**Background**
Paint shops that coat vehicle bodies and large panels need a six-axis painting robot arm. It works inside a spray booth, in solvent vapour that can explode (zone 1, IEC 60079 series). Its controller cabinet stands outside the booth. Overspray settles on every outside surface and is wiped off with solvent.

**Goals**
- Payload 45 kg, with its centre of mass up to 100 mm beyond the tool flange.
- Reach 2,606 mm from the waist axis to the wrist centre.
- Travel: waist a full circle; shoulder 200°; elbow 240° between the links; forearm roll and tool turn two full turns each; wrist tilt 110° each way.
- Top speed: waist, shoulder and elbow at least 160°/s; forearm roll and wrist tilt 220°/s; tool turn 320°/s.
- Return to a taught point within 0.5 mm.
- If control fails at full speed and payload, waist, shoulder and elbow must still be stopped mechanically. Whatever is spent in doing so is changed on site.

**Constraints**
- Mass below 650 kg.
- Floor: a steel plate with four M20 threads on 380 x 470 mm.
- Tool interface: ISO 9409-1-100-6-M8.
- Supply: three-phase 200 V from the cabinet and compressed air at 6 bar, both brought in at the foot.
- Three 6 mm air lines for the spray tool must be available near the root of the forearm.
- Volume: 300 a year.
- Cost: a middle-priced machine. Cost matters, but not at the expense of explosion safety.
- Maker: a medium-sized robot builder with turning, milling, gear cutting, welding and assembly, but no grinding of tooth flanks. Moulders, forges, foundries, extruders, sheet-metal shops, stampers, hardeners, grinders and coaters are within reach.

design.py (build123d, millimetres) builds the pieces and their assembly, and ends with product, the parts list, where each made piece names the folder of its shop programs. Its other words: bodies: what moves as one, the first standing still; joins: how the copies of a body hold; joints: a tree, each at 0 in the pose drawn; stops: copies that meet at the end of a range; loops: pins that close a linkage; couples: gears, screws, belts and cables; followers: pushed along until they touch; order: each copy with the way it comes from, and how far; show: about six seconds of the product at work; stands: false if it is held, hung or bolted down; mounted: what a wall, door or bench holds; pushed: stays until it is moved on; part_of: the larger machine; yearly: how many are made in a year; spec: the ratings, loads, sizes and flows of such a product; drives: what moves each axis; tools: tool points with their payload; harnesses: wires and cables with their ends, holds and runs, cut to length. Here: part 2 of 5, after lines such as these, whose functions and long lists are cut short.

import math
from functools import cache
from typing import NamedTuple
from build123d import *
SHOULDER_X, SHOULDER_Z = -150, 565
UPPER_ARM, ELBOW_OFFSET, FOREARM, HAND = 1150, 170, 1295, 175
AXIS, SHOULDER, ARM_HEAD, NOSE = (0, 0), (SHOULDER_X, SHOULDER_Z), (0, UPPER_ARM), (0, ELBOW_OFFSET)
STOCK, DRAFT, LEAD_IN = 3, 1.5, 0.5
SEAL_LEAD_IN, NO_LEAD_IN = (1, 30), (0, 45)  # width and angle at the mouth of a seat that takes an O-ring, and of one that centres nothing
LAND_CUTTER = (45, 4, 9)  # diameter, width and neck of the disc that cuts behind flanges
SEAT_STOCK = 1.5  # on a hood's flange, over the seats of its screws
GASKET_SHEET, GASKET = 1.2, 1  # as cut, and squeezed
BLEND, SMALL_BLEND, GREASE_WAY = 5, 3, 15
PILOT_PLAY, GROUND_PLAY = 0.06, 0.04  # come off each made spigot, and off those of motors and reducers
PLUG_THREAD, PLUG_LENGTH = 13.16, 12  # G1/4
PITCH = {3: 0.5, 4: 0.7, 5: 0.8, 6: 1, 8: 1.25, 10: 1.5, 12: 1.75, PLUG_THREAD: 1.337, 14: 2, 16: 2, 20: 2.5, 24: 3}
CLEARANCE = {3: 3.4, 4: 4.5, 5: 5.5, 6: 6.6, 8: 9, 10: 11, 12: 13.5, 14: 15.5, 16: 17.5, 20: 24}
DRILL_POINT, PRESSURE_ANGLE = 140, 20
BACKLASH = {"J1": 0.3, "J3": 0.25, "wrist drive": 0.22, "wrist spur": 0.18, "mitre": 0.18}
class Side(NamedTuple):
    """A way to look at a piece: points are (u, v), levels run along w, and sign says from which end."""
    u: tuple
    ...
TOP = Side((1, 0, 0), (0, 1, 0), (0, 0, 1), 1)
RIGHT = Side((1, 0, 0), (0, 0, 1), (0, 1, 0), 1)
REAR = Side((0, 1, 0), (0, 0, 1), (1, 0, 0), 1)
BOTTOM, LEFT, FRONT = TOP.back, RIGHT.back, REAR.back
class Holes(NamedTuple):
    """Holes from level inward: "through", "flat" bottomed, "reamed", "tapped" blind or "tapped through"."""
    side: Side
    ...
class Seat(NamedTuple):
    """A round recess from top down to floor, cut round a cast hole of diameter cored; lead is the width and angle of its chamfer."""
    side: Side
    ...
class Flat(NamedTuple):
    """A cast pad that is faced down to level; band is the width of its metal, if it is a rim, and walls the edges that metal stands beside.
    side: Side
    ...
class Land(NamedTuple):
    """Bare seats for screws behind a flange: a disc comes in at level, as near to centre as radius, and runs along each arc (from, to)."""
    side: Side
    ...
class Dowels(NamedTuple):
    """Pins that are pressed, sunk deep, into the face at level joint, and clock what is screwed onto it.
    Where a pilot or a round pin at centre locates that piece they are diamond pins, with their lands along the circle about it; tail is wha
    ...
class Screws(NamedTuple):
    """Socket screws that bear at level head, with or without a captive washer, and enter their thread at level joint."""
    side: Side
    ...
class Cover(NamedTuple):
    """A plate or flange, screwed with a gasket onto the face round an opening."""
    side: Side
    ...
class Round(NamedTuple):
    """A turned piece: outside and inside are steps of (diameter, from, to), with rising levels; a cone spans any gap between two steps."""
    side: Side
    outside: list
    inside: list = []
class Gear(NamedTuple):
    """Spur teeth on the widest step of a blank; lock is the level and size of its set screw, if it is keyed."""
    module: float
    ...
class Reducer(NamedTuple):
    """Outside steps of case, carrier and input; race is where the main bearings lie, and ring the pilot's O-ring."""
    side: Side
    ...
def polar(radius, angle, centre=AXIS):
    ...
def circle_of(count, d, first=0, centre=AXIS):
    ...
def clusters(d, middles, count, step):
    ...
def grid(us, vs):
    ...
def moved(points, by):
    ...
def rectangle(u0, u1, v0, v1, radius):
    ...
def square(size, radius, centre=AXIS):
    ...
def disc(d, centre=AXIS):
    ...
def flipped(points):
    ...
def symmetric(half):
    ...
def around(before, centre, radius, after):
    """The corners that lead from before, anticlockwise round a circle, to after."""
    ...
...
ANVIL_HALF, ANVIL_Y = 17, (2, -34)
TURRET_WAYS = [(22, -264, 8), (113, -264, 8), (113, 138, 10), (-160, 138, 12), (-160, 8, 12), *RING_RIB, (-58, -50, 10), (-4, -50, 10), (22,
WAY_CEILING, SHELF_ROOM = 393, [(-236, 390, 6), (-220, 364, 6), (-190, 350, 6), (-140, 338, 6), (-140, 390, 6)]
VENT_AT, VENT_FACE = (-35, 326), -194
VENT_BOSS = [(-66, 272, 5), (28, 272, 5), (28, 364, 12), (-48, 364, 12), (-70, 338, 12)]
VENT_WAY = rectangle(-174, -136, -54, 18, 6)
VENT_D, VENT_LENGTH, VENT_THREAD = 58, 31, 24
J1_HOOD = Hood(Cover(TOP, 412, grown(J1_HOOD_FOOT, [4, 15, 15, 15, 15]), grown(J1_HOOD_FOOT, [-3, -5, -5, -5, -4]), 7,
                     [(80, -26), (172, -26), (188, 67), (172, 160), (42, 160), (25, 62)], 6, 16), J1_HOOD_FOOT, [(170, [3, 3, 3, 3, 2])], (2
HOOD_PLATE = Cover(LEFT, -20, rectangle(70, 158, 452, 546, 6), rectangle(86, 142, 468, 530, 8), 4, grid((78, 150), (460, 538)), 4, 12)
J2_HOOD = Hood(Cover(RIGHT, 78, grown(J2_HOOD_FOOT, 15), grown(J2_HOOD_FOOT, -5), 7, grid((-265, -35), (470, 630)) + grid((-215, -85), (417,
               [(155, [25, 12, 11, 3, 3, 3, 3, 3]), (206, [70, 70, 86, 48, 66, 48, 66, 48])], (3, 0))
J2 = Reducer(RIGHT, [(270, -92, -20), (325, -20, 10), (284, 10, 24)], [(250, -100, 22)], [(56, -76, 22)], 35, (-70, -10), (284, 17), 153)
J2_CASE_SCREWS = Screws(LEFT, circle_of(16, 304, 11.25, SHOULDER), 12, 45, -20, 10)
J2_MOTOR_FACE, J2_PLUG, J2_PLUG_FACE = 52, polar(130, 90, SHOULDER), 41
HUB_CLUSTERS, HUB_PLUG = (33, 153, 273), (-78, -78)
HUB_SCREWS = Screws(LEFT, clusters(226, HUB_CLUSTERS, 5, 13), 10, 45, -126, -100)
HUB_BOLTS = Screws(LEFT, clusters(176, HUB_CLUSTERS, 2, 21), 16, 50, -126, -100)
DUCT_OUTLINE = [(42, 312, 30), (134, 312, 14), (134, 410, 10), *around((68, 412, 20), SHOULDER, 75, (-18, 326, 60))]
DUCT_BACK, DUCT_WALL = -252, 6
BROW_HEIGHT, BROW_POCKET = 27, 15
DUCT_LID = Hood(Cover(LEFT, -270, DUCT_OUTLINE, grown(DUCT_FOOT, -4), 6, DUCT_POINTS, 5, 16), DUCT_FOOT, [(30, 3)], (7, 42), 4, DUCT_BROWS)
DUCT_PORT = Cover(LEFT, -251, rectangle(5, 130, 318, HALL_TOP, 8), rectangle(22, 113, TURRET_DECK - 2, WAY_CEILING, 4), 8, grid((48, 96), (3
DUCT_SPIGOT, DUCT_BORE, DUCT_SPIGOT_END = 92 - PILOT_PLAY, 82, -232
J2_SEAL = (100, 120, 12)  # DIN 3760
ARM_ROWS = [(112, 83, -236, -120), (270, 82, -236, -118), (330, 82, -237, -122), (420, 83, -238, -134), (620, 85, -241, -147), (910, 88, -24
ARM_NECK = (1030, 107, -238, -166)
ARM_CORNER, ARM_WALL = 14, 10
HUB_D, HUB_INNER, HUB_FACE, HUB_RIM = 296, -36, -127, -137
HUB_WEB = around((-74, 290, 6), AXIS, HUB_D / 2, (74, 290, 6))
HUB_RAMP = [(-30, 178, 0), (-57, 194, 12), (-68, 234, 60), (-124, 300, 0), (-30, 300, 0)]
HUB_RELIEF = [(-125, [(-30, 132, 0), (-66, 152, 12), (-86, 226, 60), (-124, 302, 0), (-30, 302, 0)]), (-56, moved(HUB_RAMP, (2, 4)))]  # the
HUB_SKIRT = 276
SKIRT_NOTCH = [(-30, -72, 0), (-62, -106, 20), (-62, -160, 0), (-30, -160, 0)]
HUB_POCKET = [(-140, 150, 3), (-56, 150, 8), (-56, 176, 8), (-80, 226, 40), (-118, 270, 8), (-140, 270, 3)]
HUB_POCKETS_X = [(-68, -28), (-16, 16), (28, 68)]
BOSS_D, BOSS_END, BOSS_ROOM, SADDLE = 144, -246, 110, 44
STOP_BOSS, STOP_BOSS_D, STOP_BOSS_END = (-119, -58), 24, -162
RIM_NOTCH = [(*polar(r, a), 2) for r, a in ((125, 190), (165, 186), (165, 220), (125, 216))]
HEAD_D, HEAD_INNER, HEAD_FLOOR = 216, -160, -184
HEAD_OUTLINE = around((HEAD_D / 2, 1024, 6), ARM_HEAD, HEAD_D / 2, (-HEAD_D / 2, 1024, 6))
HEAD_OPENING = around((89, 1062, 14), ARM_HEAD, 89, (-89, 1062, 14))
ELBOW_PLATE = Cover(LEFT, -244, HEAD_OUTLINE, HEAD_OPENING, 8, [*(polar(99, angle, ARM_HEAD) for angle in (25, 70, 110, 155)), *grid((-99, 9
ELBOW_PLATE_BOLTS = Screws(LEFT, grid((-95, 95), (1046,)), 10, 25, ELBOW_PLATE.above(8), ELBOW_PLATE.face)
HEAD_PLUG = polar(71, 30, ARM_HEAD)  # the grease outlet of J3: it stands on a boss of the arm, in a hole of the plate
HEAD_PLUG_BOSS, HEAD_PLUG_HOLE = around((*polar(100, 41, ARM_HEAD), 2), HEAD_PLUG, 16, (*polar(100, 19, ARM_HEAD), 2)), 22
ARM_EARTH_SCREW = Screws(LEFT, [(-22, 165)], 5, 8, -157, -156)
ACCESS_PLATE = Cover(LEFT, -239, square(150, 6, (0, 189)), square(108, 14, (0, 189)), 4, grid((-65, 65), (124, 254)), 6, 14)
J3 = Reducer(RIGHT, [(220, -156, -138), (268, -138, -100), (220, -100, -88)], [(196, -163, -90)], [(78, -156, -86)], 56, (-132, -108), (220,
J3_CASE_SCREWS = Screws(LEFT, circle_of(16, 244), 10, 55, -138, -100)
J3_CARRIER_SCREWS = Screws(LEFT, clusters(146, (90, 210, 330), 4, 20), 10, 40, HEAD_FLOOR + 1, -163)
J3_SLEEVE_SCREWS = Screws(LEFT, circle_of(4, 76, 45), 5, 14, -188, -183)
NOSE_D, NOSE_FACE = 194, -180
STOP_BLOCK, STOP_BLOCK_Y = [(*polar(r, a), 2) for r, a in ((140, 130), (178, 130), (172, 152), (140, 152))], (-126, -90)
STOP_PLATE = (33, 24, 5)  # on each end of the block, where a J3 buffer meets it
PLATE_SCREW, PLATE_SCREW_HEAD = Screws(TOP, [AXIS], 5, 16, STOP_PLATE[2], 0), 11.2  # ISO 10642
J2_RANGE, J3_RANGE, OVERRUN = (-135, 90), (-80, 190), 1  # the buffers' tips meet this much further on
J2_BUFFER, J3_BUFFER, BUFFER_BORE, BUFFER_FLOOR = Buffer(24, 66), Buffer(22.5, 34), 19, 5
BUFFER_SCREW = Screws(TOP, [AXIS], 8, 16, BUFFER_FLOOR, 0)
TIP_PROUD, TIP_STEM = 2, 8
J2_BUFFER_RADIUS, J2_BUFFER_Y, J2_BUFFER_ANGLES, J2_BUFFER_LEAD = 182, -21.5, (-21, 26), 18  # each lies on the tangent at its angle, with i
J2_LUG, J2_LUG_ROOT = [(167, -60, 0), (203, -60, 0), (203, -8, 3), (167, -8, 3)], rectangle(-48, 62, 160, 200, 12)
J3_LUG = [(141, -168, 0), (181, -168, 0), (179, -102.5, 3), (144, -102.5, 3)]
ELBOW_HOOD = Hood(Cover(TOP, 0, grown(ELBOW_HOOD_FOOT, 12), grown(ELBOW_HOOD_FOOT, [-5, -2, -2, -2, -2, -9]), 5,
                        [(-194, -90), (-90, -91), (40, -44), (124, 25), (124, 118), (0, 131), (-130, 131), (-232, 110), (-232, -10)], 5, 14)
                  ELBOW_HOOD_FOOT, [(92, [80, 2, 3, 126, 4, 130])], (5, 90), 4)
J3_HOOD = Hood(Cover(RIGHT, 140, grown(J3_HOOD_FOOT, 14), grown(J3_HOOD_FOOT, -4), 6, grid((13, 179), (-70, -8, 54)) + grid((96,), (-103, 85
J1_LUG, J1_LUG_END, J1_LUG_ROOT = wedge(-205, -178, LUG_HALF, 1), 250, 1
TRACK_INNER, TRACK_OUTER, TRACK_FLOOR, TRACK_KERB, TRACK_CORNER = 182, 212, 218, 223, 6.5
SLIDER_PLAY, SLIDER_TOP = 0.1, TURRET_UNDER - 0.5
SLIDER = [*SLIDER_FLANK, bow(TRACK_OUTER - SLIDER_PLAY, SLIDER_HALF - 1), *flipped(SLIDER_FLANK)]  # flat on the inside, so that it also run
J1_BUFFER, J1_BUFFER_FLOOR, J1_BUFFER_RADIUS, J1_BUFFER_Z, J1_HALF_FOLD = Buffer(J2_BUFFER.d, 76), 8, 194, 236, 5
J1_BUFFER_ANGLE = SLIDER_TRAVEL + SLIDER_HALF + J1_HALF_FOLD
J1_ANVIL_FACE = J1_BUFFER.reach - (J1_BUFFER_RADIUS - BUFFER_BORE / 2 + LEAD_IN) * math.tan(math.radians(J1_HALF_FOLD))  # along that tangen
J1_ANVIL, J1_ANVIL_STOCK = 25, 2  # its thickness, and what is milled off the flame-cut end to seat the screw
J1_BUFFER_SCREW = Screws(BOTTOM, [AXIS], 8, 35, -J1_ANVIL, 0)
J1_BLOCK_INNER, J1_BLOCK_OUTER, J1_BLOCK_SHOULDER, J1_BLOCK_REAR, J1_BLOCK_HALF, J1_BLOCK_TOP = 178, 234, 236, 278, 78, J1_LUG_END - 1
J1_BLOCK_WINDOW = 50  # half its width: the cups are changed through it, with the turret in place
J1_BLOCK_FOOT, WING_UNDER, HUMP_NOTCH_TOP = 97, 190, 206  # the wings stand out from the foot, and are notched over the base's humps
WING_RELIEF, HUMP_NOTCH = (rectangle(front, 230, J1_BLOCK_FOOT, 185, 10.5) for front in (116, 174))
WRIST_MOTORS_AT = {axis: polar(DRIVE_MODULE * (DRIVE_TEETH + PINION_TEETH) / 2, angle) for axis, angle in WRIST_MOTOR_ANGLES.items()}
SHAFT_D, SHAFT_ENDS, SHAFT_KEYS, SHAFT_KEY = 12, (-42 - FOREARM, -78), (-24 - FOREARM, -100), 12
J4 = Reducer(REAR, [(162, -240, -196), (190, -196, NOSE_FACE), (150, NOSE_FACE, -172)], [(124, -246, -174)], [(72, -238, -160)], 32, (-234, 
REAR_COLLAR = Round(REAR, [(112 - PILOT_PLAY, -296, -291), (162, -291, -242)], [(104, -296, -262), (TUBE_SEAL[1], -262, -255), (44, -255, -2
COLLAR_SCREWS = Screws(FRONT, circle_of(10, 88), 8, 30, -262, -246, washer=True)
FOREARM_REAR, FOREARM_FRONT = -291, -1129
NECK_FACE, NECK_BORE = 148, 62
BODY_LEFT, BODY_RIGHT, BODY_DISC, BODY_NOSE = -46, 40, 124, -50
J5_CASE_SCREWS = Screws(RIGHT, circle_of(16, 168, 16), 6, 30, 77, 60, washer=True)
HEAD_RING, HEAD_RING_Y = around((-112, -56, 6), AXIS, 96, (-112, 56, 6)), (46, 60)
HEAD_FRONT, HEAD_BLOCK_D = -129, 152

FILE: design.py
HEAD_BLOCK = [(0, HEAD_FRONT - STOCK, 0), (HEAD_BLOCK_D / 2, HEAD_FRONT - STOCK, 0), (HEAD_BLOCK_D / 2, -108, 5), (50, -98, 8), (26, -80, 0), (0, -80, 0)]
HEAD_LUGS = rectangle(-52, 44, -75, 75, 5)
RING_LUG = [(-108, -48, 3), (-104, -77, 3), (-58, -73, 3), (-72, -48, 3)]
HEAD_RIB, HEAD_RIB_X = rectangle(-64, -48, -72, 76, 3), (-110, -91)
CROSS_AT = (-94.5, 0)  # the second cross shaft
IDLER_AT = (CROSS_AT[0] / 2, 0)
SIDE_BOX = symmetric([(-142, -3, 5), (-117, -45, 6), (20, -45, 6), (46, -3, 5)])
SIDE_BOX_INNER, SIDE_BOX_FLOOR = -62, -78
J5_SEAL, SEAL_BOSS_D = (60, 80, 8), 89  # DIN 3760 AS: it runs on the cartridge, between the head's bearing and the booth, and backs the bearing's outer ring
SEAL_BOSS_END = SIDE_BOX_INNER + J5_SEAL[2]
HEAD_PLUGS = (-117.5, 71)  # place along the axis and level of the two for the J6 reducer's room, on top and on the far side
SIDE_BOX_PLUGS, SIDE_BOX_PLUG_FACE = grid((-78, -16), (-93,)), 44
WRIST_COVER = Cover(LEFT, -108, SIDE_BOX, rectangle(-127.5, 31.5, -31.5, 31.5, 31.5), 5, [(-135, 0), (39, 0), *grid((-112, -48, 15), (-38.5, 38.5))], 5, 14)
WRIST_COVER_PANEL, WRIST_COVER_RISE = symmetric([(-127, -2, 4), (-110, -29, 6), (-84, -39, 30), (-62, -31, 30), (12, -31, 6), (31, -2, 4)]), 3
CARTRIDGE_PLAY = 0.03  # g6 once plated: it slides in by hand, and the head's bearing floats on it, as the J5 reducer locates the head
CARTRIDGE = Round(TOP, [(41 - PILOT_PLAY, 32, 46), (57.6, 46, 46), (J5_SEAL[0] - CARTRIDGE_PLAY, 50, 78)], [(seat_of("6001"), 32, 40), (23, 40, 70), (seat_of("6001"), 70, 78)])  # with a cone for the seal
CARTRIDGE_SCREWS = Screws(TOP, circle_of(4, 51, 45), 4, 40, 78, 46)
CROSS_SHAFT, CROSS_KEYS = Round(TOP, [(SHAFT_D, 16, 107)]), (24, 94)
E_CLIP, E_CLIP_LEVEL, E_CLIP_GROOVE = (9, 18.5, 1.1), 103, 1.15  # DIN 6799
WRIST_SPUR = Gear(1.5, 26, BACKLASH["wrist spur"], Round(TOP, [(17, 78, 80), (26, 80, 91), (42, 91, 103)], [(12, 78, 103)]), (85, 4))
IDLER = Gear(1.5, 37, BACKLASH["wrist spur"], Round(TOP, [(58.5, 91, 103)], [(24, 91, 93), (seat_of("6001"), 93, 103)]))
IDLER_PIN = Round(TOP, [(9 - PILOT_PLAY, 75, 78), (16, 78, 93), (12, 93, 101)], [(5.5, 75, 101)])
IDLER_WASHER = (5.3, 15, 1.2)  # ISO 7093
IDLER_SCREW = Screws(LEFT, [IDLER_AT], 5, 35, -101 - IDLER_WASHER[2], -75)
J6 = Reducer(REAR, [(126, -156, -136), (152, -136, HEAD_FRONT), (88, HEAD_FRONT, -122)], [(32, -160, -154), (78, -154, -123)], [(32, -152, -126.5), (12, -126.5, -110.5)], 0, (-148, -132), (88, -125.2), 33)
J6_CASE_SCREWS = Screws(FRONT, clusters(139, (45, 135, 225, 315), 3, 16), 5, 16, -136, HEAD_FRONT)
TOOL_FLANGE = Round(REAR, [(125 - PILOT_PLAY / 2, -HAND, -169), (116, -169, -157), (77, -157, -154)], [(63, -HAND, -162), (J6.carrier[0][0], -162, -154)])  # ISO 9409-1-100-6-M8: 125 h8 and 63 H7; five more threads
TOOL_CIRCLE = circle_of(12, 100, 90)
FLANGE_SCREWS = Screws(FRONT, circle_of(8, 48), 6, 20, -162, -154)
OUTPUT_RING = Round(REAR, [(124.5, *TOOL_FLANGE.outside[1][1:])], [(115.92, *TOOL_FLANGE.outside[1][1:])])  # a tool's recess of 125 passes over it

# ---------------------------------------------------------------- dowels and zero holes
DUCT_DOWELS = Dowels(LEFT, [(14, 329), (122, 390)], 6, 16, DUCT_PORT.face, 10, centre=None)
DOWELS = {  # each about the axis of its joint, but for the duct's and the stop's
    "J1 case": Dowels(TOP, [polar(161, 0)], 10, 24, BASE_SEAT, 14),
    "J1 carrier": Dowels(BOTTOM, [polar(124, 116)], 10, 24, J1_CARRIER_SCREWS.joint, 14),
    "J2 case": Dowels(LEFT, [polar(152, 180)], 8, 20, J2_CASE_SCREWS.joint, 12),
    "J2 carrier": Dowels(RIGHT, [polar(100, 333)], 10, 24, HUB_SCREWS.joint, 14),
    "J3 carrier": Dowels(RIGHT, [polar(80, 150)], 8, 20, J3_CARRIER_SCREWS.joint, 12),
    "J3 case": Dowels(LEFT, [polar(122, 78.75)], 8, 20, J3_CASE_SCREWS.joint, 12),
    "J4 case": Dowels(FRONT, [polar(87.5, 90)], 6, 16, NOSE_FACE, 10),
    "J4 carrier": Dowels(REAR, [polar(54, 90)], 6, 16, COLLAR_SCREWS.joint, 10),
    "Forearm": Dowels(FRONT, [polar(73.5, 0)], 6, 16, FOREARM_REAR, 10),
    "Neck": Dowels(FRONT, [polar(50, 0)], 6, 30, NECK_FACE, 24, tail=6),  # right through the front collar, into forearm and wrist body
    "J5 carrier": Dowels(RIGHT, [polar(52, 180)], 6, 16, BODY_RIGHT, 10),
    "J5 case": Dowels(RIGHT, [polar(84, 184.75)], 6, 16, J5_CASE_SCREWS.joint, 9),
    "J6 case": Dowels(FRONT, [polar(69.5, 270)], 4, 12, HEAD_FRONT, 8),
    "Flange": Dowels(FRONT, [polar(33, 22.5)], 5, 12, FLANGE_SCREWS.joint, 8),
    "Duct": DUCT_DOWELS._replace(points=DUCT_DOWELS.points[:1]),
    "Duct diamond": DUCT_DOWELS._replace(points=DUCT_DOWELS.points[1:], centre=DUCT_DOWELS.points[0]),
    "J1 stop": J1_STOP_DOWELS,
}
# At each axis' zero a pin of 6 drops through a hole of one link into a hole of the next; at J4 and J6 a gauge spans from the reducer's case to the collar, or to the flange's pin hole.
ZERO_PIN, J1_ZERO, J2_ZERO, J3_ZERO, J5_ZERO = 6, [polar(DOG_RADIUS, 70)], [(0, 175)], [(0, -119)], [polar(84, 4.75)]
ZERO_HOLES = {name: Holes(side, points, level, ZERO_PIN, depth, "reamed") for name, (side, points, level, depth) in {
    "J1 turret": (BOTTOM, J1_ZERO, TURRET_UNDER, 14), "J1 base": (TOP, J1_ZERO, BASE_TOP, 7),
    "J2 turret": (LEFT, moved(J2_ZERO, SHOULDER), RING_FACE, 36), "J2 arm": (RIGHT, J2_ZERO, J2_LUG[-1][1], 6),
    "J3 arm": (BOTTOM, J3_ZERO, UPPER_ARM - J3_LUG[1][0] + 1, 38), "J3 case": (BOTTOM, J3_ZERO, -J3.case[1][0] / 2, 3.5),
    "J4 case": (RIGHT, [(-228, 0)], J4.case[0][0] / 2, 7), "J4 collar": (RIGHT, [(-254, 0)], REAR_COLLAR.outside[1][0] / 2, 7),
    "J5 cap": (RIGHT, J5_ZERO, J5_CASE_SCREWS.head, 18), "J5 head": (RIGHT, J5_ZERO, HEAD_RING_Y[1], 15), "J5 body": (RIGHT, J5_ZERO, 43, 5),
    "J6 case": (RIGHT, [(-146, 0)], J6.case[0][0] / 2, 7),
}.items()}

# ---------------------------------------------------------------- harness clips: side, level of the foot, screw, turn, bore
CLIP_BAND, CLIP_WIDTH, CLIP_TAB, CLIP_SCREW, CLIP_BORE = 2, 14, 10, 8, 22
TURRET_CLIP = (TOP, TURRET_DECK, (74, 1), 90, 11)
DUCT_CLIP = (LEFT, -267, (-14, 450), 42, CLIP_BORE)
ARM_CLIP = (LEFT, -172, (22, 189), 0, CLIP_BORE)
HEAD_CLIP = (LEFT, -198, (0, 1072), 0, CLIP_BORE)
ELBOW_CLIP = (FRONT, 14, (70, -22), 90, CLIP_BORE)
BRIDGE, BRIDGE_BAR = (32, 10, 14), 7  # cast bridges for cable ties, where no key reaches
BRIDGES = {"box": TOP.place(BASE_UNDER + BASE_WALL, (215, 0)), "hall": TOP.place(TURRET_DECK - 2, (68, -150), 90), "shelf": TOP.place(TURRET_DECK - 2, (30, 84), 100)}


# ---------------------------------------------------------------- features
def drawn(plane, outline):
    """The sketch of an outline on a plane."""
    turns = []
    for before, corner, after in zip(outline[-1:] + outline[:-1], outline, outline[1:] + outline[:1]):
        point, radius = Vector(corner[:2]), corner[2]
        back, on = (Vector(before[:2]) - point).normalized(), (Vector(after[:2]) - point).normalized()
        half = math.radians(back.get_angle(on)) / 2
        middle = point + (back + on).normalized() * (radius / math.sin(half) - radius) if radius else point
        turns.append((point + back * (radius / math.tan(half)), middle, point + on * (radius / math.tan(half))))
    with BuildSketch(plane) as sketch:
        with BuildLine():
            for turn, following in zip(turns, turns[1:] + turns[:1]):
                if (turn[0] - turn[2]).length > 1e-4:
                    ThreePointArc(*turn)
                if (turn[2] - following[0]).length > 1e-4:
                    Line(turn[2], following[0])
        make_face()
    return sketch.sketch


def edges_at(part, side, level):
    depth = side.at(level).dot(Vector(side.w))
    return [edge for edge in part.edges() if all(abs((edge @ t).dot(Vector(side.w)) - depth) < 1e-3 for t in (0, 0.5, 1))]


def slab(side, outline, start, end, edge=0, foot=0, draft=0):
    """An outline extruded from start to end, narrowing by draft, with its edges rounded at the end and at the foot."""
    with BuildPart() as part:
        if draft:
            loft([drawn(side.sheet(start), outline), drawn(side.sheet(end), grown(outline, -abs(end - start) * math.tan(math.radians(draft))))], ruled=True)
        else:
            extrude(drawn(side.sheet(start), outline), end - start, dir=side.w)
        for level, radius in ((end, edge), (start, foot)):
            if radius:
                fillet(edges_at(part, side, level), radius)
    return part.part


def lofted(side, sections, ruled=True):
    with BuildPart() as part:
        loft([drawn(side.sheet(level), outline) for level, outline in sections], ruled=ruled)
    return part.part


def revolved(side, profile, centre=AXIS):
    """A profile of (radius, level, rounding) turned about the side's axis through centre."""
    origin = side.at(0, centre)
    with BuildPart() as part:
        revolve(drawn(Plane(origin, x_dir=side.u, z_dir=Vector(side.u).cross(Vector(side.w))), profile), Axis(origin, side.w))
    return part.part


def rod(side, d, start, end, centre=AXIS, edge=0):
    return revolved(side, [(0, start, 0), (d / 2, start, 0), (d / 2, end, edge), (0, end, 0)], centre)


def contour(steps, way, lead=LEAD_IN):
    """(radius, level) along steps, with a lead-in on each edge that stands out; way is 1 outside and -1 inside."""
    points = []
    for k, (d, start, end) in enumerate(steps):
        r = d / 2
        if start == end:
            points.append((r, start))
            continue
        free = [j < 0 or j == len(steps) or (level in steps[j][1:] and way * (d - steps[j][0]) > 2 * lead) for j, level in ((k - 1, start), (k + 1, end))]
        points += [(r - way * lead, start), (r, start + lead)] if free[0] and lead else [(r, start)]
        points += [(r, end - lead), (r - way * lead, end)] if free[1] and lead else [(r, end)]
    return points


def bore_contour(piece):
    """The inside of a turned piece; a blind end has no lead-in."""
    points, (d, start, _), (last, _, end) = contour(piece.inside, -1), piece.inside[0], piece.inside[-1]
    if start > piece.outside[0][1]:
        points[:2] = [(d / 2, start)]
    if end < piece.outside[-1][2]:
        points[-2:] = [(last / 2, end)]
    return points


def filled(side, points, centre=AXIS):
    return revolved(side, [(r, level, 0) for r, level in [(0, points[0][1]), *points, (0, points[-1][1])]], centre)


def turn(piece):
    add(filled(piece.side, contour(piece.outside, 1)))
    if piece.inside:
        remove(filled(piece.side, bore_contour(piece)))


def remove(*shapes):
    add(list(shapes), mode=Mode.SUBTRACT)


def blend(part, shapes, radius):
    """Adds shapes to a casting, and rounds the inside corners along which they meet it."""
    add(shapes)
    corners, faces = [], [(face, face.edges()) for face in part.faces()]
    for edge in part.edges(Select.NEW):
        middle = edge @ 0.5
        normals = [face.normal_at(middle) for face, edges in faces if edge in edges]
        if len(normals) == 2 and normals[0].get_angle(normals[1]) > 20 and part.part.is_inside(middle + (normals[0] - normals[1]).normalized() * 0.2):
            corners.append(edge)
    fillet(corners, radius)


def drilled(holes):
    """Diameter and full depth of the drill that opens these holes."""
    if holes.kind.startswith("tapped"):
        return round(holes.d - PITCH[holes.d], 1), holes.depth + (2 * PITCH[holes.d] if holes.kind == "tapped" else 0)
    return (round(holes.d - 0.3, 1), holes.depth + 0.5) if holes.kind == "reamed" else (holes.d, holes.depth)


def cutters(cut):
    """The room that a machined feature takes out."""
    side = cut.side
    if isinstance(cut, Flat):
        return [slab(side, grown(cut.outline, 0.6), cut.level, cut.level + side.sign * (STOCK + 0.5))]
    if isinstance(cut, Seat):
        r, width, slope = cut.d / 2, cut.lead[0], math.tan(math.radians(cut.lead[1]))
        return [filled(side, [(r, cut.floor), (r, cut.top - side.sign * width / slope), (r + width + 0.2 * slope, cut.top + side.sign * 0.2)], cut.centre)]
    if isinstance(cut, Land):
        d, width, _ = LAND_CUTTER
        with BuildPart() as part:
            with BuildSketch(side.sheet(cut.level)):
                for start, end in cut.arcs:
                    if start == end:
                        with Locations(polar(cut.radius + d / 2, start, cut.centre)):
                            Circle(d / 2)
                    elif end - start < 360:
                        SlotArc(Edge.make_three_point_arc(*(polar(cut.radius + d / 2, angle, cut.centre) for angle in (start, (start + end) / 2, end))), d)
                    else:
                        with Locations(cut.centre):
                            Circle(cut.radius + d)
                            Circle(cut.radius, mode=Mode.SUBTRACT)
            extrude(amount=width, dir=-side.out)
        return part.part.solids()
    profile = [(0, 0, 0), (cut.d / 2, 0, 0), (cut.d / 2, -cut.depth, 0)]
    d, depth = drilled(cut)
    if depth > cut.depth:
        profile += [(d / 2, -cut.depth, 0), (d / 2, -depth, 0), (0, -depth - d / 2 / math.tan(math.radians(DRILL_POINT / 2)), 0)]
    else:
        profile += [(0, -depth, 0)]
    hole = revolved(TOP, profile)
    return [side.place(cut.level, point) * hole for point in cut.points]


def machine(cuts):
    if cuts:
        remove(*(cutter for cut in cuts for cutter in cutters(cut)))


def pad(cover, depth):
    """The cast rim under a cover, with its stock."""
    return slab(cover.side, cover.outline, cover.face - cover.side.sign * depth, cover.face + cover.side.sign * STOCK)


def window(cover, depth):
    return slab(cover.side, cover.opening, cover.face - cover.side.sign * depth, cover.face + cover.side.sign * (STOCK + 12))


def rim(cover, band, through=0, walls=()):
    return [Flat(cover.side, cover.outline, cover.face, band, walls), cover.screws.tapped(through)]


def motor_land(motor, centre):
    return square(motor.square + 3, 20, centre) if motor is WRIST_MOTOR else square(motor.square, 26, centre)


def motor_pad(motor, side, face, centre, depth):
    return slab(side, square(motor.square - 2, 13, centre) if motor is WRIST_MOTOR else motor_land(motor, centre), face - side.sign * depth, face + side.sign * STOCK)


def motor_seat(motor, side, face, centre, cored):
    return [Flat(side, motor_land(motor, centre), face), Seat(side, centre, motor.pilot, face, face - side.sign * (MOTOR_PILOT + 1), cored), motor_screws(motor, side, face, centre).tapped()]


def plug_seat(side, points, level, through=0, sunk=2):
    """A spot face and a thread for a plug."""
    return [Holes(side, points, level + side.sign * sunk, 20, sunk, "flat"), Screws(side, points, PLUG_THREAD, PLUG_LENGTH, level, level).tapped(through)]


def grease_way(side, plug, radius, start, end, centre=AXIS):
    """A cored channel that runs outward from a radius to the foot of a plug."""
    angle = math.degrees(math.atan2(plug[1] - centre[1], plug[0] - centre[0]))
    corners = rectangle(radius, math.dist(plug, centre) + GREASE_WAY / 2, -GREASE_WAY / 2, GREASE_WAY / 2, 6)
    return slab(side, [(*polar(v, angle + 90, polar(u, angle, centre)), r) for u, v, r in corners], start, end)


def bosses(screws, depth):
    """Metal that keeps tapped holes blind."""
    return [rod(screws.side, 3 * screws.d, screws.joint, screws.joint - screws.side.sign * depth, point, edge=4) for point in screws.points]


def clip_screw(clip):
    side, level, point, _, _ = clip
    return Screws(side, [point], 6, CLIP_SCREW, level + side.sign * CLIP_BAND, level)


def clip_post(clip, root):
    side, level, point, _, _ = clip
    return rod(side, 15, root, level + side.sign * 1, point)


def clip_seat(clip):
    side, level, point, _, _ = clip
    return [Holes(side, [point], level + side.sign * 1.5, 17, 1.5, "flat"), clip_screw(clip).tapped()]


def tie_bridge(name):
    length, width, height = BRIDGE
    arch = rectangle(-length / 2, length / 2, -BRIDGE_BAR - 1, height, 5)
    return BRIDGES[name] * plate(RIGHT, arch, -width / 2, width / 2, openings=[rectangle(BRIDGE_BAR - length / 2, length / 2 - BRIDGE_BAR, -4, height - BRIDGE_BAR, 3)])


def casting(skin, room, cuts):
    with BuildPart() as part:
        add(skin)
        remove(room)
        machine(cuts)
    return part.part


def plate(side, outline, start, end, cuts=(), openings=()):
    with BuildPart() as part:
        add(slab(side, outline, start, end))
        for opening in openings:
            remove(slab(side, opening, start, end))
        machine(cuts)
    return part.part


def cover_plate(cover, cuts=(), openings=()):
    return plate(cover.side, cover.outline, cover.above(0), cover.above(cover.thick), [cover.screws.clear(), *cuts], openings)


def panelled_plate(cover, panel, rise):
    with BuildPart() as part:
        add(cover_plate(cover))
        add(slab(cover.side, panel, cover.above(cover.thick), cover.above(cover.thick + rise)))
    return part.part


def gasket(cover, cuts=()):
    return plate(cover.side, cover.outline, cover.face, cover.above(GASKET_SHEET - GASKET), [cover.screws.clear(), *cuts], [cover.opening])


def turned(piece, cuts=()):
    with BuildPart() as part:
        turn(piece)
        machine(cuts)
    return part.part


# ---------------------------------------------------------------- stops: of each pair, the first ends the range at its low end
def overrun(angles):
    return [Rot(0, angle + way * OVERRUN, 0) for angle, way in zip(angles, (-1, 1))]


def plate_place(a, b):
    """On the end of the elbow's stop block that runs from corner a to corner b."""
    along = (RIGHT.at(0, b) - RIGHT.at(0, a)).normalized()
    middle = RIGHT.at(STOP_BLOCK_Y[0] + STOP_PLATE[1] / 2, ((a[0] + b[0]) / 2, (a[1] + b[1]) / 2))
    return Plane(middle, x_dir=along, z_dir=Vector(0, 1, 0).cross(along)).location


def side_of(place):
    plane = Plane(place)
    return Side(tuple(plane.x_dir), tuple(plane.y_dir), tuple(plane.z_dir), 1, tuple(plane.origin))


def stop_lug(section, centre, buffers):
    """An arc about a joint, cut off at each end where a buffer stands on it."""
    with BuildPart() as part:
        add(revolved(RIGHT, section, centre))
        for place in buffers:
            split(bisect_by=Plane(place), keep=Keep.BOTTOM)
    return part.part


ARM_ON_STOPS = [Pos(SHOULDER_X, 0, SHOULDER_Z) * swing for swing in overrun(J2_RANGE)]
PLATE_PLACES = [plate_place(*STOP_BLOCK[2:]), plate_place(*STOP_BLOCK[:2])]
J2_BUFFER_PLACES = [Rot(0, angle, 0) * Plane((way * (J2_BUFFER_LEAD - J2_BUFFER.reach), J2_BUFFER_Y, J2_BUFFER_RADIUS), x_dir=(0, 0, 1), z_dir=(way, 0, 0)).location
                    for angle, way in zip(J2_BUFFER_ANGLES, (-1, 1))]
J3_BUFFER_PLACES = [Pos(0, 0, UPPER_ARM) * swing * place * BOTTOM.place(STOP_PLATE[2] + J3_BUFFER.reach) for swing, place in zip(overrun(J3_RANGE), PLATE_PLACES)]
BUFFERS = [*((place, J2_BUFFER) for place in J2_BUFFER_PLACES), *((place, J3_BUFFER) for place in J3_BUFFER_PLACES)]
BUFFER_HOLES = [BUFFER_SCREW._replace(side=side_of(place)).tapped() for place, _ in BUFFERS]
PLATE_HOLES = [PLATE_SCREW._replace(side=side_of(place)).tapped() for place in PLATE_PLACES]

def buffer_cup(buffer, floor=BUFFER_FLOOR, hole=CLEARANCE[BUFFER_SCREW.d]):
    """The screw's hole has no lead-in on the cup's floor, where no countersink reaches."""
    return Round(TOP, [(buffer.d, 0, buffer.length)], [(hole, 0, floor / 2), (hole, floor, floor), (BUFFER_BORE, floor, buffer.length)])


J1_BUFFER_THREAD = J1_BUFFER_SCREW.tapped(J1_BUFFER_FLOOR)
J1_CUP = buffer_cup(J1_BUFFER, J1_BUFFER_FLOOR, drilled(J1_BUFFER_THREAD)[0])


def make_j1_buffer():
    return turned(J1_CUP, [J1_BUFFER_THREAD])


def make_j2_buffer():
    return turned(buffer_cup(J2_BUFFER))


def make_j3_buffer():
    return turned(buffer_cup(J3_BUFFER))


def make_buffer_tip():
    return turned(Round(TOP, [(BUFFER_BORE, -TIP_STEM, TIP_PROUD)]))


def countersunk(d, length):
    """The outside of the stop plate's screw, or its hole, from the top of the head."""
    r = PLATE_SCREW_HEAD / 2
    return filled(TOP, [(d / 2, -length), (d / 2, d / 2 - r), (r, 0)])


def stop_plate_blank():
    length, width, thick = STOP_PLATE
    return plate(TOP, rectangle(-length / 2, length / 2, -width / 2, width / 2, 2), 0, thick)


def make_stop_plate():
    with BuildPart() as part:
        add(stop_plate_blank())
        remove(Pos(0, 0, PLATE_SCREW.head) * countersunk(CLEARANCE[PLATE_SCREW.d], PLATE_SCREW.length))
    return part.part


def make_plate_screw():
    with BuildPart() as part:
        add(countersunk(PLATE_SCREW.d, PLATE_SCREW.length))
        with BuildSketch():
            RegularPolygon(1.5, 6, major_radius=False)
        extrude(amount=-2, mode=Mode.SUBTRACT)
    return part.part


def on_tangent(radius, along, rounding=0):
    """A corner on a line that runs beside the J1 buffer of the +y side."""
    return *polar(along, J1_BUFFER_ANGLE + 90, polar(radius, J1_BUFFER_ANGLE)), rounding


def track(inner, end):
    half = [on_tangent(TRACK_OUTER, end, TRACK_CORNER), on_tangent(inner, end, TRACK_CORNER)]
    return [bow(TRACK_OUTER, J1_BUFFER_ANGLE), *half, bow(inner, J1_BUFFER_ANGLE), *flipped(half)]


J1_BUFFER_PLACES = [Rot(0, 0, way * J1_BUFFER_ANGLE) * Plane((J1_BUFFER_RADIUS, way * J1_ANVIL_FACE, J1_BUFFER_Z), x_dir=(1, 0, 0), z_dir=(0, -way, 0)).location for way in (-1, 1)]
J1_ANVIL_HOLES = [J1_BUFFER_SCREW._replace(side=side_of(place).back).clear() for place in J1_BUFFER_PLACES]
J1_DOWEL_PLAY = 0.1  # in the block, which slips over both dowels and shuts them in
J1_BLOCK_HOLES = [J1_STOP_DOWELS.sockets()._replace(d=J1_STOP_DOWELS.d + J1_DOWEL_PLAY), J1_STOP_SCREWS.clear()._replace(side=BOTTOM, level=STOP_SEAT_TOP)]
J1_ANVIL_BACK = J1_ANVIL_FACE + J1_ANVIL
J1_BLOCK_END = J1_ANVIL_BACK + J1_ANVIL_STOCK
J1_BLOCK_WING = [(J1_BLOCK_REAR, J1_BLOCK_HALF, 8), (bow(J1_BLOCK_OUTER, J1_BUFFER_ANGLE)[0] - J1_BLOCK_HALF * math.tan(math.radians(J1_BUFFER_ANGLE)), J1_BLOCK_HALF, 12),
                 on_tangent(J1_BLOCK_OUTER, J1_BLOCK_END, 5), on_tangent(J1_BLOCK_INNER, J1_BLOCK_END, 5)]
J1_BLOCK_PLAN = [*J1_BLOCK_WING, bow(J1_BLOCK_INNER, J1_BUFFER_ANGLE), *flipped(J1_BLOCK_WING)]
RUN_OUT = 12  # of a pocket that is open at the side
J1_ANVIL_SEAT = [on_tangent(*corner) for corner in rectangle(J1_BLOCK_INNER - RUN_OUT, J1_BLOCK_OUTER + RUN_OUT, J1_ANVIL_BACK, J1_ANVIL_BACK + 2 * RUN_OUT, 10.5)]
J1_BLOCK_POCKETS = {  # side, outline, floor
    "under the right wing": (BOTTOM, WING_RELIEF, WING_UNDER),
    "under the left wing": (BOTTOM, flipped(WING_RELIEF), WING_UNDER),
    "the notch over the right hump": (BOTTOM, HUMP_NOTCH, HUMP_NOTCH_TOP),
    "the notch over the left hump": (BOTTOM, flipped(HUMP_NOTCH), HUMP_NOTCH_TOP),
    "the flange": (TOP, rectangle(J1_BLOCK_SHOULDER, J1_BLOCK_REAR + RUN_OUT, -J1_BLOCK_HALF - RUN_OUT, J1_BLOCK_HALF + RUN_OUT, 10.5), STOP_FLANGE_TOP),
    "the window": (TOP, rectangle(TRACK_OUTER - 2 * RUN_OUT, J1_BLOCK_SHOULDER + RUN_OUT, -J1_BLOCK_WINDOW, J1_BLOCK_WINDOW, 10.5), TRACK_KERB),
    "behind the right anvil": (TOP, J1_ANVIL_SEAT, WING_UNDER - 0.5),
    "behind the left anvil": (TOP, flipped(J1_ANVIL_SEAT), WING_UNDER - 0.5),
    "between the anvils": (TOP, track(J1_BLOCK_INNER - RUN_OUT, J1_ANVIL_FACE), TRACK_KERB),
    "the track": (TOP, track(TRACK_INNER, J1_ANVIL_FACE - J1_BUFFER_FLOOR), TRACK_FLOOR),
}


def make_j1_stop_block():
    with BuildPart() as part:
        add(slab(TOP, J1_BLOCK_PLAN, STOP_SEAT_TOP, J1_BLOCK_TOP))
        for side, outline, floor in J1_BLOCK_POCKETS.values():
            remove(slab(side, outline, floor, J1_BLOCK_TOP if side == TOP else STOP_SEAT_TOP))
        machine(J1_BLOCK_HOLES + J1_ANVIL_HOLES)
    return part.part


def make_j1_stop_slider():
    with BuildPart() as part:
        add(slab(TOP, SLIDER, TRACK_FLOOR, SLIDER_TOP))
        chamfer(edges_at(part, TOP, TRACK_FLOOR) + edges_at(part, TOP, SLIDER_TOP), LEAD_IN)
    return part.part


# ---------------------------------------------------------------- base
@cache
def base_skin():
    with BuildPart() as part:
        add(slab(TOP, BASE_PLAN, BASE_UNDER, BASE_TOP, edge=5, draft=1))
        for step in BASE_STEPS:
            remove(*(slab(TOP, outline, BASE_STEP, BASE_TOP + 5, foot=4) for outline in (step, flipped(step))))
        for way in (1, -1):
            remove(lofted(RIGHT, [(way * y, section) for y, section in BASE_VALLEY]))
            blend(part, slab(REAR, [(way * y, z, r) for y, z, r in BASE_HUMP], *HUMP_X, edge=3, foot=3), BLEND)
        blend(part, [slab(TOP, outline, BASE_TOP, HUMP_TOP, edge=2) for outline in (HUMP_PAD, flipped(HUMP_PAD))], 2)
        blend(part, revolved(TOP, BASE_NECK), BLEND)
        add(slab(LEFT, BASE_PLUG_BOSS, -150, BASE_PLUG_FACE - 1))
        add([slab(TOP, outline, BASE_TOP - 6, LEDGE_TOP, edge=2) for outline in (BASE_LEDGE, flipped(BASE_LEDGE))])
        add([slab(TOP, outline, -STOCK, FOOT_HEIGHT, edge=4) for foot in FEET for outline in (foot, flipped(foot))])
        blend(part, slab(TOP, STOP_SEAT, BASE_TOP - 6, STOP_SEAT_TOP + STOCK), SMALL_BLEND)
        add([slab(REAR, [(way * y, z, r) for y, z, r in HUMP_GUSSET], *GUSSET_X, edge=1.5, foot=1.5) for way in (1, -1)])
        add([pad(BOTTOM_PLATE, 6), pad(BASE_PORT, 12), slab(LEFT, BASE_SIDE_PAD, 6 - BASE_SIDE, -BASE_SIDE - 5, edge=1)])
    return part.part


@cache
def base_room():
    with BuildPart() as part:
        add(slab(TOP, BASE_ROOM, BASE_UNDER + BASE_WALL, BASE_CEILING, edge=8, foot=5))
        for step in (rectangle(-260, SHOULDER_ROOM_X[0], 181, 300, 8), rectangle(SHOULDER_ROOM_X[1], 320, 181, 300, 8)):
            remove(*(slab(TOP, outline, BASE_SIDE_CEILING, BASE_TOP, foot=6) for outline in (step, flipped(step))))
        for way in (1, -1):
            remove(lofted(RIGHT, [(way * y, grown(section, SHOULDER_WALL)) for y, section in BASE_VALLEY]))
            add(slab(REAR, [(way * y, z, r) for y, z, r in HUMP_ROOM], *HUMP_ROOM_X, edge=BLEND, foot=BLEND))
        remove(pad(BOTTOM_PLATE, 17), *bosses(J1_SLEEVE_SCREWS, 16))
        remove(*(slab(TOP, outline, STOP_SEAT_UNDER, BASE_TOP, foot=5) for outline in (STOP_SEAT_BOSS, flipped(STOP_SEAT_BOSS))))
        add([window(BOTTOM_PLATE, 20), window(BASE_PORT, 30), rod(TOP, 74, BASE_CEILING - 10, BASE_SEAT + 20)])
        add(filled(TOP, [(56, 157), (56, 167), (145, 167), (145, BASE_SEAT + 20)]))
        remove(tie_bridge("box"))
    return part.part


BASE_EARTH_SCREW = Screws(LEFT, [BASE_EARTH], 8, 12, -BASE_SIDE - 2, -BASE_SIDE - 2)
BASE_CUTS = [
    *(Flat(BOTTOM, outline, 0, 44) for foot in FEET for outline in (foot, flipped(foot))), *rim(BOTTOM_PLATE, 20),
    J1_CASE_SCREWS.sunk(3),
    Flat(TOP, disc(348), BASE_SEAT, 30), Seat(TOP, AXIS, J1.ring[0], BASE_SEAT, 164, 112, SEAL_LEAD_IN), Seat(TOP, AXIS, 118, 164, 154, 74), Seat(TOP, AXIS, 80, 154, BASE_CEILING - 1, 74),
    Holes(TOP, J1_CASE_SCREWS.points, BASE_SEAT, CLEARANCE[12], J1_CASE_SCREWS.grip), J1_SLEEVE_SCREWS.tapped(), DOWELS["J1 case"].seats(), ZERO_HOLES["J1 base"], HUMP_HOLES, *STOP_SEAT_CUTS,
    Holes(TOP, ANCHORS.points, FOOT_HEIGHT, 40, 2, "flat"), Holes(TOP, ANCHORS.points, FOOT_HEIGHT - 2, CLEARANCE[20], FOOT_HEIGHT - 2),
    Holes(TOP, BASE_EYES.points, BASE_STEP, 22, 1, "flat"), BASE_EYES, *plug_seat(LEFT, [BASE_PLUG], BASE_PLUG_FACE), Holes(LEFT, [BASE_PLUG], BASE_PLUG_FACE, 6, 44),
    *rim(BASE_PORT, 34, 16),
    Holes(LEFT, BASE_SIDE_HOLES, -BASE_SIDE - 5, 16, 5, "flat"), Holes(LEFT, BASE_SIDE_HOLES, -BASE_SIDE, 12, 20, "tapped"), BASE_EARTH_SCREW.sunk(3), BASE_EARTH_SCREW.tapped(),
]


def make_base():
    return casting(base_skin(), base_room(), BASE_CUTS)


# ---------------------------------------------------------------- turret
def anvil(arm, buffer, foot):
    """The block that a J2 buffer meets, with the arm on that stop."""
    face = [(arm * buffer * Pos(way * ANVIL_HALF, 0, J2_BUFFER.reach)).position for way in (-1, 1)]
    return slab(LEFT, [*((corner.X, corner.Z, 3) for corner in face), *foot], *ANVIL_Y)


@cache
def turret_skin():
    with BuildPart() as part:
        add(revolved(TOP, TURRET_DRUM))
        blend(part, Rot(0, 0, DRUM_PAD_ANGLE) * slab(REAR, DRUM_PAD, 140, DRUM_PAD_FACE, edge=4), SMALL_BLEND)
        remove(Rot(0, 0, DRUM_PAD_ANGLE) * slab(REAR, DRUM_RECESS, DRUM_PAD_FACE - 4, DRUM_PAD_FACE + 5, foot=3))
        add(revolved(RIGHT, TURRET_RING, SHOULDER))
        blend(part, slab(RIGHT, TURRET_CHEEK, RING_FACE + 2, 34, edge=4, foot=4), BLEND)
        add(slab(RIGHT, TURRET_SHELF, *SHELF_Y, edge=4))
        add([lofted(TOP, TURRET_GUSSET), slab(RIGHT, GUSSET_BEAD, *BEAD_Y, edge=1.5, foot=1.5)])
        blend(part, slab(RIGHT, TURRET_HORN, *HORN_Y, edge=4, foot=4), BLEND)
        add([slab(RIGHT, outline, start, end, edge=2, foot=2) for outline, start, end in RING_PADS])
        blend(part, slab(TOP, TURRET_HALL, 319, HALL_TOP - 1, edge=5, foot=5), BLEND)
        blend(part, slab(LEFT, HALL_PAD, -55, -66, edge=3), SMALL_BLEND)
        blend(part, slab(FRONT, VENT_BOSS, -125, VENT_FACE - 1, edge=4, foot=4), SMALL_BLEND)
        add([*map(anvil, ARM_ON_STOPS, J2_BUFFER_PLACES, ANVIL_FEET), pad(DUCT_PORT, 16)])
        blend(part, pad(J2_HOOD.cover, 48), SMALL_BLEND)
        add(slab(RIGHT, rectangle(-150, -60, 380, 430, 5), 30, J2_HOOD.cover.face - 2))
        add(slab(TOP, J1_HOOD.cover.outline, 304, J1_HOOD.cover.face + STOCK, foot=10))
    return part.part


@cache
def turret_room():
    with BuildPart() as part:
        add(slab(TOP, TURRET_WAYS, TURRET_DECK - 2, WAY_CEILING, edge=3, foot=6))
        add(window(J1_HOOD.cover, J1_HOOD.cover.face - TURRET_DECK + 3))
        add(window(J2_HOOD.cover, J2_HOOD.cover.face - J2_MOTOR_FACE + 2))
        add(slab(TOP, rectangle(-138, -72, 37, 60, 8), 380, 462, edge=6))
        add(slab(RIGHT, SHELF_ROOM, 9, SHELF_Y[1] - 13, edge=4, foot=4))
        add(slab(TOP, VENT_WAY, 292, 346, edge=4, foot=4))
        remove(clip_post(TURRET_CLIP, 325), motor_pad(J1_MOTOR, TOP, TURRET_DECK, J1_MOTOR_AT, 10), motor_pad(J2_MOTOR, RIGHT, J2_MOTOR_FACE, SHOULDER, 10))
        remove(tie_bridge("hall"), tie_bridge("shelf"))
        add(revolved(TOP, [(0, 250, 0), (110, 250, 0), (110, GEAR_CEILING, 4), (39, GEAR_CEILING, 0), (39, 324, 3), (49, 334, 0), (49, 345, 0), (0, 345, 0)]))
        add([rod(TOP, 64, 274, 345, J1_MOTOR_AT), *(grease_way(TOP, plug, 85, GEAR_CEILING - 3, GEAR_CEILING + 11) for plug in DRUM_PLUGS)])
        add(filled(RIGHT, [(160, -20), (160, 7), (139, 7), (139, 27), (40, 27), (40, 60)], SHOULDER))
    return part.part


TURRET_CUTS = [
    Seat(BOTTOM, AXIS, J1.carrier[0][0], TURRET_UNDER, J1.carrier[0][2], 220), Seat(BOTTOM, AXIS, J1_SEAL[1], GEAR_CEILING, GEAR_CEILING + J1_SEAL[2], 78),
    J1_CARRIER_SCREWS.tapped(), *TURRET_STOP_CUTS, DOWELS["J1 carrier"].seats(), ZERO_HOLES["J1 turret"],
    *rim(J1_HOOD.cover, 21, walls=(0, 4)), *motor_seat(J1_MOTOR, TOP, TURRET_DECK, J1_MOTOR_AT, 64),
    *plug_seat(TOP, DRUM_PLUGS, TURRET_DECK - 1, 15), *clip_seat(TURRET_CLIP),
    Seat(LEFT, SHOULDER, 327, RING_FACE, J2_CASE_SCREWS.joint, 278), Seat(LEFT, SHOULDER, J2.ring[0], J2_CASE_SCREWS.joint, 25, 278, SEAL_LEAD_IN), J2_CASE_SCREWS.tapped(),
    DOWELS["J2 case"].seats(SHOULDER), ZERO_HOLES["J2 turret"], DUCT_DOWELS.seats(),
    *rim(DUCT_PORT, 18), HORN_SCREW.sunk(1), HORN_SCREW.tapped(25),
    *rim(J2_HOOD.cover, 21, walls=(0, 1, 2, 6, 7)), *motor_seat(J2_MOTOR, RIGHT, J2_MOTOR_FACE, SHOULDER, 80), *plug_seat(RIGHT, [J2_PLUG], J2_PLUG_FACE, 14),
    Holes(FRONT, [VENT_AT], VENT_FACE - 1, 44, 1, "flat"), Holes(FRONT, [VENT_AT], VENT_FACE, VENT_THREAD, 20, "tapped through"),
]


def make_turret():
    with BuildPart() as part:
        add(casting(turret_skin(), turret_room(), TURRET_CUTS))
        lug = slab(BOTTOM, J1_LUG, TURRET_UNDER, J1_LUG_END)  # cast on, and milled all round
        add(lug)
        fillet([edge for edge in edges_at(part, BOTTOM, TURRET_UNDER) if lug.is_inside(edge @ 0.5)], J1_LUG_ROOT)
    return part.part


# ---------------------------------------------------------------- hoods and duct
def hood_body(hood, wall):
    """The outside of a hood above its flange or, with a wall, the room in it."""
    cover, count = hood.cover, len(hood.foot)
    tiers = [(0, [0] * count), *((height, backs if isinstance(backs, list) else [backs] * count) for height, backs in hood.tiers)]
    sections = []
    for k, (height, backs) in enumerate(tiers):
        (low, before), (high, after) = tiers[max(k - 1, 0)], tiers[max(k, 1)]
        leans = [(b - a) / (high - low) for a, b in zip(before, after)]
        shift = -wall if k == len(tiers) - 1 else (-STOCK - 1 if wall else 1) if k == 0 else -wall / 2
        outline = grown(hood.foot, [-back - lean * shift - wall * math.hypot(1, lean) for back, lean in zip(backs, leans)])
        if isinstance(hood.tiers[0][1], list):
            outline = [(u, v, max(corner[2] - wall, 3)) for (u, v, _), corner in zip(outline, hood.foot)]
        sections.append((cover.above(height + shift), outline))
    with BuildPart() as part:
        add(lofted(cover.side, sections))
        fillet(edges_at(part, cover.side, sections[-1][0]), 2 if wall else 3.5)
    return part.part


def hood_skin(hood):
    cover = hood.cover
    flange = cover.above(cover.thick + SEAT_STOCK)
    with BuildPart() as part:
        add(slab(cover.side, cover.outline, cover.above(-STOCK), flange, edge=0 if hood.brows else SMALL_BLEND, draft=DRAFT))
        for brow in hood.brows:
            add(slab(cover.side, brow, cover.above(cover.thick - 1), cover.above(BROW_HEIGHT), edge=2.5, draft=2 * DRAFT))
        if hood.brows:
            remove(*(filled(cover.side, [(BROW_POCKET / 2, flange), (BROW_POCKET / 2 + 2, cover.above(BROW_HEIGHT + 1))], point) for point in cover.points))
        add(hood_body(hood, 0))
    return part.part


def way_out(outline, point):
    """The direction, square to an edge of an anticlockwise outline, in which a point lies furthest outside it."""
    edges = [(a, math.atan2(a[0] - b[0], b[1] - a[1])) for a, b in zip(outline, outline[1:] + outline[:1])]
    return math.degrees(max(((point[0] - a[0]) * math.cos(out) + (point[1] - a[1]) * math.sin(out), out) for a, out in edges)[1])


def hood_seats(hood):
    """A machined seat under each screw's head, cut by the disc or, between brows, spot-faced; that of the contact washer lies deeper by its thickness."""
    points = [point for point in hood.cover.points if point != hood.land.centre]
    if hood.brows:
        return [hood.land, hood.cover.screws._replace(points=points).sunk(SEAT_STOCK)]
    return [hood.land, *(hood.seat(point, way_out(hood.foot, point)) for point in points)]


def hood_cuts(hood):
    cover = hood.cover
    return [Flat(cover.side.back, cover.outline, cover.above(0), 24), Holes(cover.side.back, cover.points, cover.above(0), CLEARANCE[cover.d], cover.thick + SEAT_STOCK), *hood_seats(hood)]


def cast_hood(hood):
    return casting(hood_skin(hood), hood_body(hood, hood.wall), hood_cuts(hood))


def j1_hood_skin():
    with BuildPart() as part:
        add([hood_skin(J1_HOOD), pad(HOOD_PLATE, 12)])
    return part.part


def j1_hood_room():
    with BuildPart() as part:
        add(hood_body(J1_HOOD, J1_HOOD.wall))
        remove(pad(HOOD_PLATE, 12))
        add(window(HOOD_PLATE, 20))
    return part.part


J1_HOOD_CUTS = [*hood_cuts(J1_HOOD), *rim(HOOD_PLATE, 17)]


def make_j1_hood():
    return casting(j1_hood_skin(), j1_hood_room(), J1_HOOD_CUTS)


def make_j2_hood():
    return cast_hood(J2_HOOD)


def make_j3_hood():
    return cast_hood(J3_HOOD)


def make_elbow_hood():
    return cast_hood(ELBOW_HOOD)


def make_duct_lid():
    return cast_hood(DUCT_LID)


@cache
def duct_skin():
    with BuildPart() as part:
        add(slab(LEFT, DUCT_OUTLINE, DUCT_BACK - 1, DUCT_LID.cover.face - STOCK, foot=3))
        add(rod(LEFT, DUCT_SPIGOT + 2 * STOCK, DUCT_BACK - 2, DUCT_SPIGOT_END, SHOULDER))
        add(slab(LEFT, DUCT_PORT.outline, DUCT_BACK - 4, DUCT_BACK + STOCK))
    return part.part


@cache
def duct_room():
    with BuildPart() as part:
        add(slab(LEFT, DUCT_LID.cover.opening, DUCT_BACK - DUCT_WALL, DUCT_LID.cover.face - 15, foot=2))
        add(rod(LEFT, DUCT_BORE, DUCT_BACK - 10, DUCT_SPIGOT_END + 12, SHOULDER))
        add(slab(LEFT, grown(DUCT_PORT.opening, -2), DUCT_BACK - 10, DUCT_BACK + 12))
        remove(clip_post(DUCT_CLIP, DUCT_BACK))
    return part.part


DUCT_JOURNAL = Round(RIGHT, [(DUCT_SPIGOT, DUCT_BACK - 1, DUCT_SPIGOT_END)])
DUCT_CUTS = [*rim(DUCT_LID.cover, 18), DUCT_PORT.screws.sunk(10), DUCT_PORT.screws.clear(), *clip_seat(DUCT_CLIP), Flat(RIGHT, DUCT_PORT.outline, DUCT_BACK, 20), DUCT_DOWELS.sockets(GASKET)]


def make_duct():
    with BuildPart() as part:
        add(casting(duct_skin(), duct_room(), DUCT_CUTS))
        r, (_, root, end) = DUCT_SPIGOT / 2, DUCT_JOURNAL.outside[0]
        remove(revolved(RIGHT, [(r, root, 0), (r + 5, root, 0), (r + 5, end + 1, 0), (r - LEAD_IN - 1, end + 1, 0), (r, end - LEAD_IN, 0)], SHOULDER))
    return part.part


# ---------------------------------------------------------------- upper arm
def arm_sections(rows, wall=0):
    return [(z, rectangle(wall - half, half - wall, outer + wall, inner - wall, ARM_CORNER - wall / 2)) for z, half, outer, inner in rows]

@cache
def upper_arm_skin():
    with BuildPart() as part:
        add(slab(LEFT, HUB_WEB, HUB_INNER, HUB_RIM, edge=4, foot=3))
        remove(slab(REAR, HUB_RAMP, -HUB_D, HUB_D), slab(REAR, SKIRT_NOTCH, -HUB_D, HUB_D))
        remove(lofted(REAR, HUB_RELIEF))
        remove(slab(LEFT, around((-64, 262, 6), AXIS, HUB_D / 2 - 13, (64, 262, 6)), HUB_FACE, HUB_RIM - 10, foot=4))
        remove(slab(LEFT, RIM_NOTCH, HUB_FACE, HUB_RIM - 10))
        add(lofted(TOP, arm_sections(ARM_ROWS)))
        add(lofted(TOP, arm_sections([ARM_ROWS[-1], ARM_NECK])))
        blend(part, slab(LEFT, HEAD_OUTLINE, HEAD_INNER, ELBOW_PLATE.face - STOCK, foot=4), BLEND)
        blend(part, rod(LEFT, BOSS_D, HUB_FACE + 5, BOSS_END, edge=4), SMALL_BLEND)
        blend(part, slab(TOP, rectangle(-SADDLE, SADDLE, -234, -122, 10), 0, ARM_ROWS[0][0] + 10), SMALL_BLEND)
        blend(part, rod(LEFT, STOP_BOSS_D, HUB_FACE + 5, STOP_BOSS_END, STOP_BOSS, edge=2), BLEND)
        blend(part, Rot(0, -math.degrees(math.atan2(STOP_BOSS[1], STOP_BOSS[0])), 0) * slab(REAR, rectangle(STOP_BOSS_END + 3, HUB_FACE + 8, -7, 7, 6), 60, math.hypot(*STOP_BOSS)), SMALL_BLEND)
        add(slab(RIGHT, J2_LUG_ROOT, J2_LUG[0][1] - 4, HUB_INNER, edge=3))
        add([pad(ACCESS_PLATE, 12), stop_lug(J2_LUG, AXIS, J2_BUFFER_PLACES), stop_lug(J3_LUG, ARM_HEAD, J3_BUFFER_PLACES)])
    return part.part


@cache
def upper_arm_room():
    with BuildPart() as part:
        first = (ARM_ROWS[0][0] + 22, *ARM_ROWS[0][1:])
        add(lofted(TOP, arm_sections([first, *ARM_ROWS[1:], (1010, 92, -237, -166), (1075, 84, -237, -176)], ARM_WALL)))
        remove(*bosses(ACCESS_PLATE.screws, 18), *bosses(ELBOW_PLATE.screws._replace(points=ELBOW_PLATE.points[-2:]), 23))
        add(slab(LEFT, HEAD_OPENING, HEAD_FLOOR, ELBOW_PLATE.face - 15, foot=4))
        remove(slab(LEFT, HEAD_PLUG_BOSS, HEAD_FLOOR + 1, ELBOW_PLATE.face - STOCK))
        add(rod(LEFT, BOSS_ROOM, BOSS_END - 12, HUB_FACE - 3, edge=8))
        add(slab(TOP, rectangle(8 - SADDLE, SADDLE - 8, -224, -134, 6), 0, first[0] + 10))
        add([window(ACCESS_PLATE, 20), *(slab(REAR, HUB_POCKET, *ends) for ends in HUB_POCKETS_X)])
        add(filled(LEFT, [(HUB_SKIRT / 2, HUB_INNER + 12), (HUB_SKIRT / 2, -95), (122, -95), (122, -97), (66, -97), (62, -112)]))
        add(rod(LEFT, 52, HEAD_FLOOR - 5, HEAD_INNER + 12, ARM_HEAD))
        add([grease_way(LEFT, HUB_PLUG, 50, -90, HUB_SCREWS.joint - 6), grease_way(LEFT, HEAD_PLUG, 15, HEAD_INNER + 12, J3_CARRIER_SCREWS.joint - 5, ARM_HEAD)])
        remove(clip_post(ARM_CLIP, -115), clip_post(HEAD_CLIP, HEAD_FLOOR + 12), rod(LEFT, 15, -115, ARM_EARTH_SCREW.head, *ARM_EARTH_SCREW.points))
    return part.part


HEAD_SCREWS = J3_CARRIER_SCREWS._replace(points=moved(J3_CARRIER_SCREWS.points, ARM_HEAD))
UPPER_ARM_CUTS = [
    Seat(RIGHT, AXIS, J2.carrier[0][0], -95, HUB_SCREWS.joint, 124), Seat(RIGHT, ARM_HEAD, J3.carrier[0][0], HEAD_INNER, HEAD_SCREWS.joint, 52),
    Seat(RIGHT, ARM_HEAD, 58, HEAD_SCREWS.joint, HEAD_FLOOR - 1, 52),
    *(Holes(RIGHT, screws.points, screws.joint, CLEARANCE[screws.d], screws.grip + 1) for screws in (HUB_SCREWS, HUB_BOLTS, HEAD_SCREWS)),
    HUB_SCREWS.sunk(2), HUB_BOLTS.sunk(2), HEAD_SCREWS.sunk(2), Seat(LEFT, AXIS, J2_SEAL[1], BOSS_END, BOSS_END + J2_SEAL[2], BOSS_ROOM),
    Seat(LEFT, ARM_HEAD, 92, HEAD_FLOOR, J3_SLEEVE_SCREWS.joint, 52, NO_LEAD_IN), J3_SLEEVE_SCREWS._replace(points=moved(J3_SLEEVE_SCREWS.points, ARM_HEAD)).tapped(),
    *rim(ACCESS_PLATE, 24), *rim(ELBOW_PLATE, 40), ELBOW_PLATE_BOLTS.tapped(), Holes(LEFT, [STOP_BOSS], STOP_BOSS_END, 10, 20, "tapped"),
    *clip_seat(ARM_CLIP), *clip_seat(HEAD_CLIP), *plug_seat(LEFT, [HUB_PLUG], HUB_FACE + 1, 20),
    plug_seat(LEFT, [HEAD_PLUG], ELBOW_PLATE.face)[1], Holes(LEFT, [HEAD_PLUG], ELBOW_PLATE.face, 8, 78),
    DOWELS["J2 carrier"].seats(), DOWELS["J3 carrier"].seats(ARM_HEAD), ZERO_HOLES["J2 arm"], ZERO_HOLES["J3 arm"], *BUFFER_HOLES,
    Holes(LEFT, ARM_EARTH_SCREW.points, ARM_EARTH_SCREW.joint - 1.5, 17, 1.5, "flat"), ARM_EARTH_SCREW.tapped(),
]


def make_upper_arm():
    return casting(upper_arm_skin(), upper_arm_room(), UPPER_ARM_CUTS)


# ---------------------------------------------------------------- elbow housing
WRIST_SEATS = {axis: moved([point], NOSE)[0] for axis, point in WRIST_MOTORS_AT.items()}
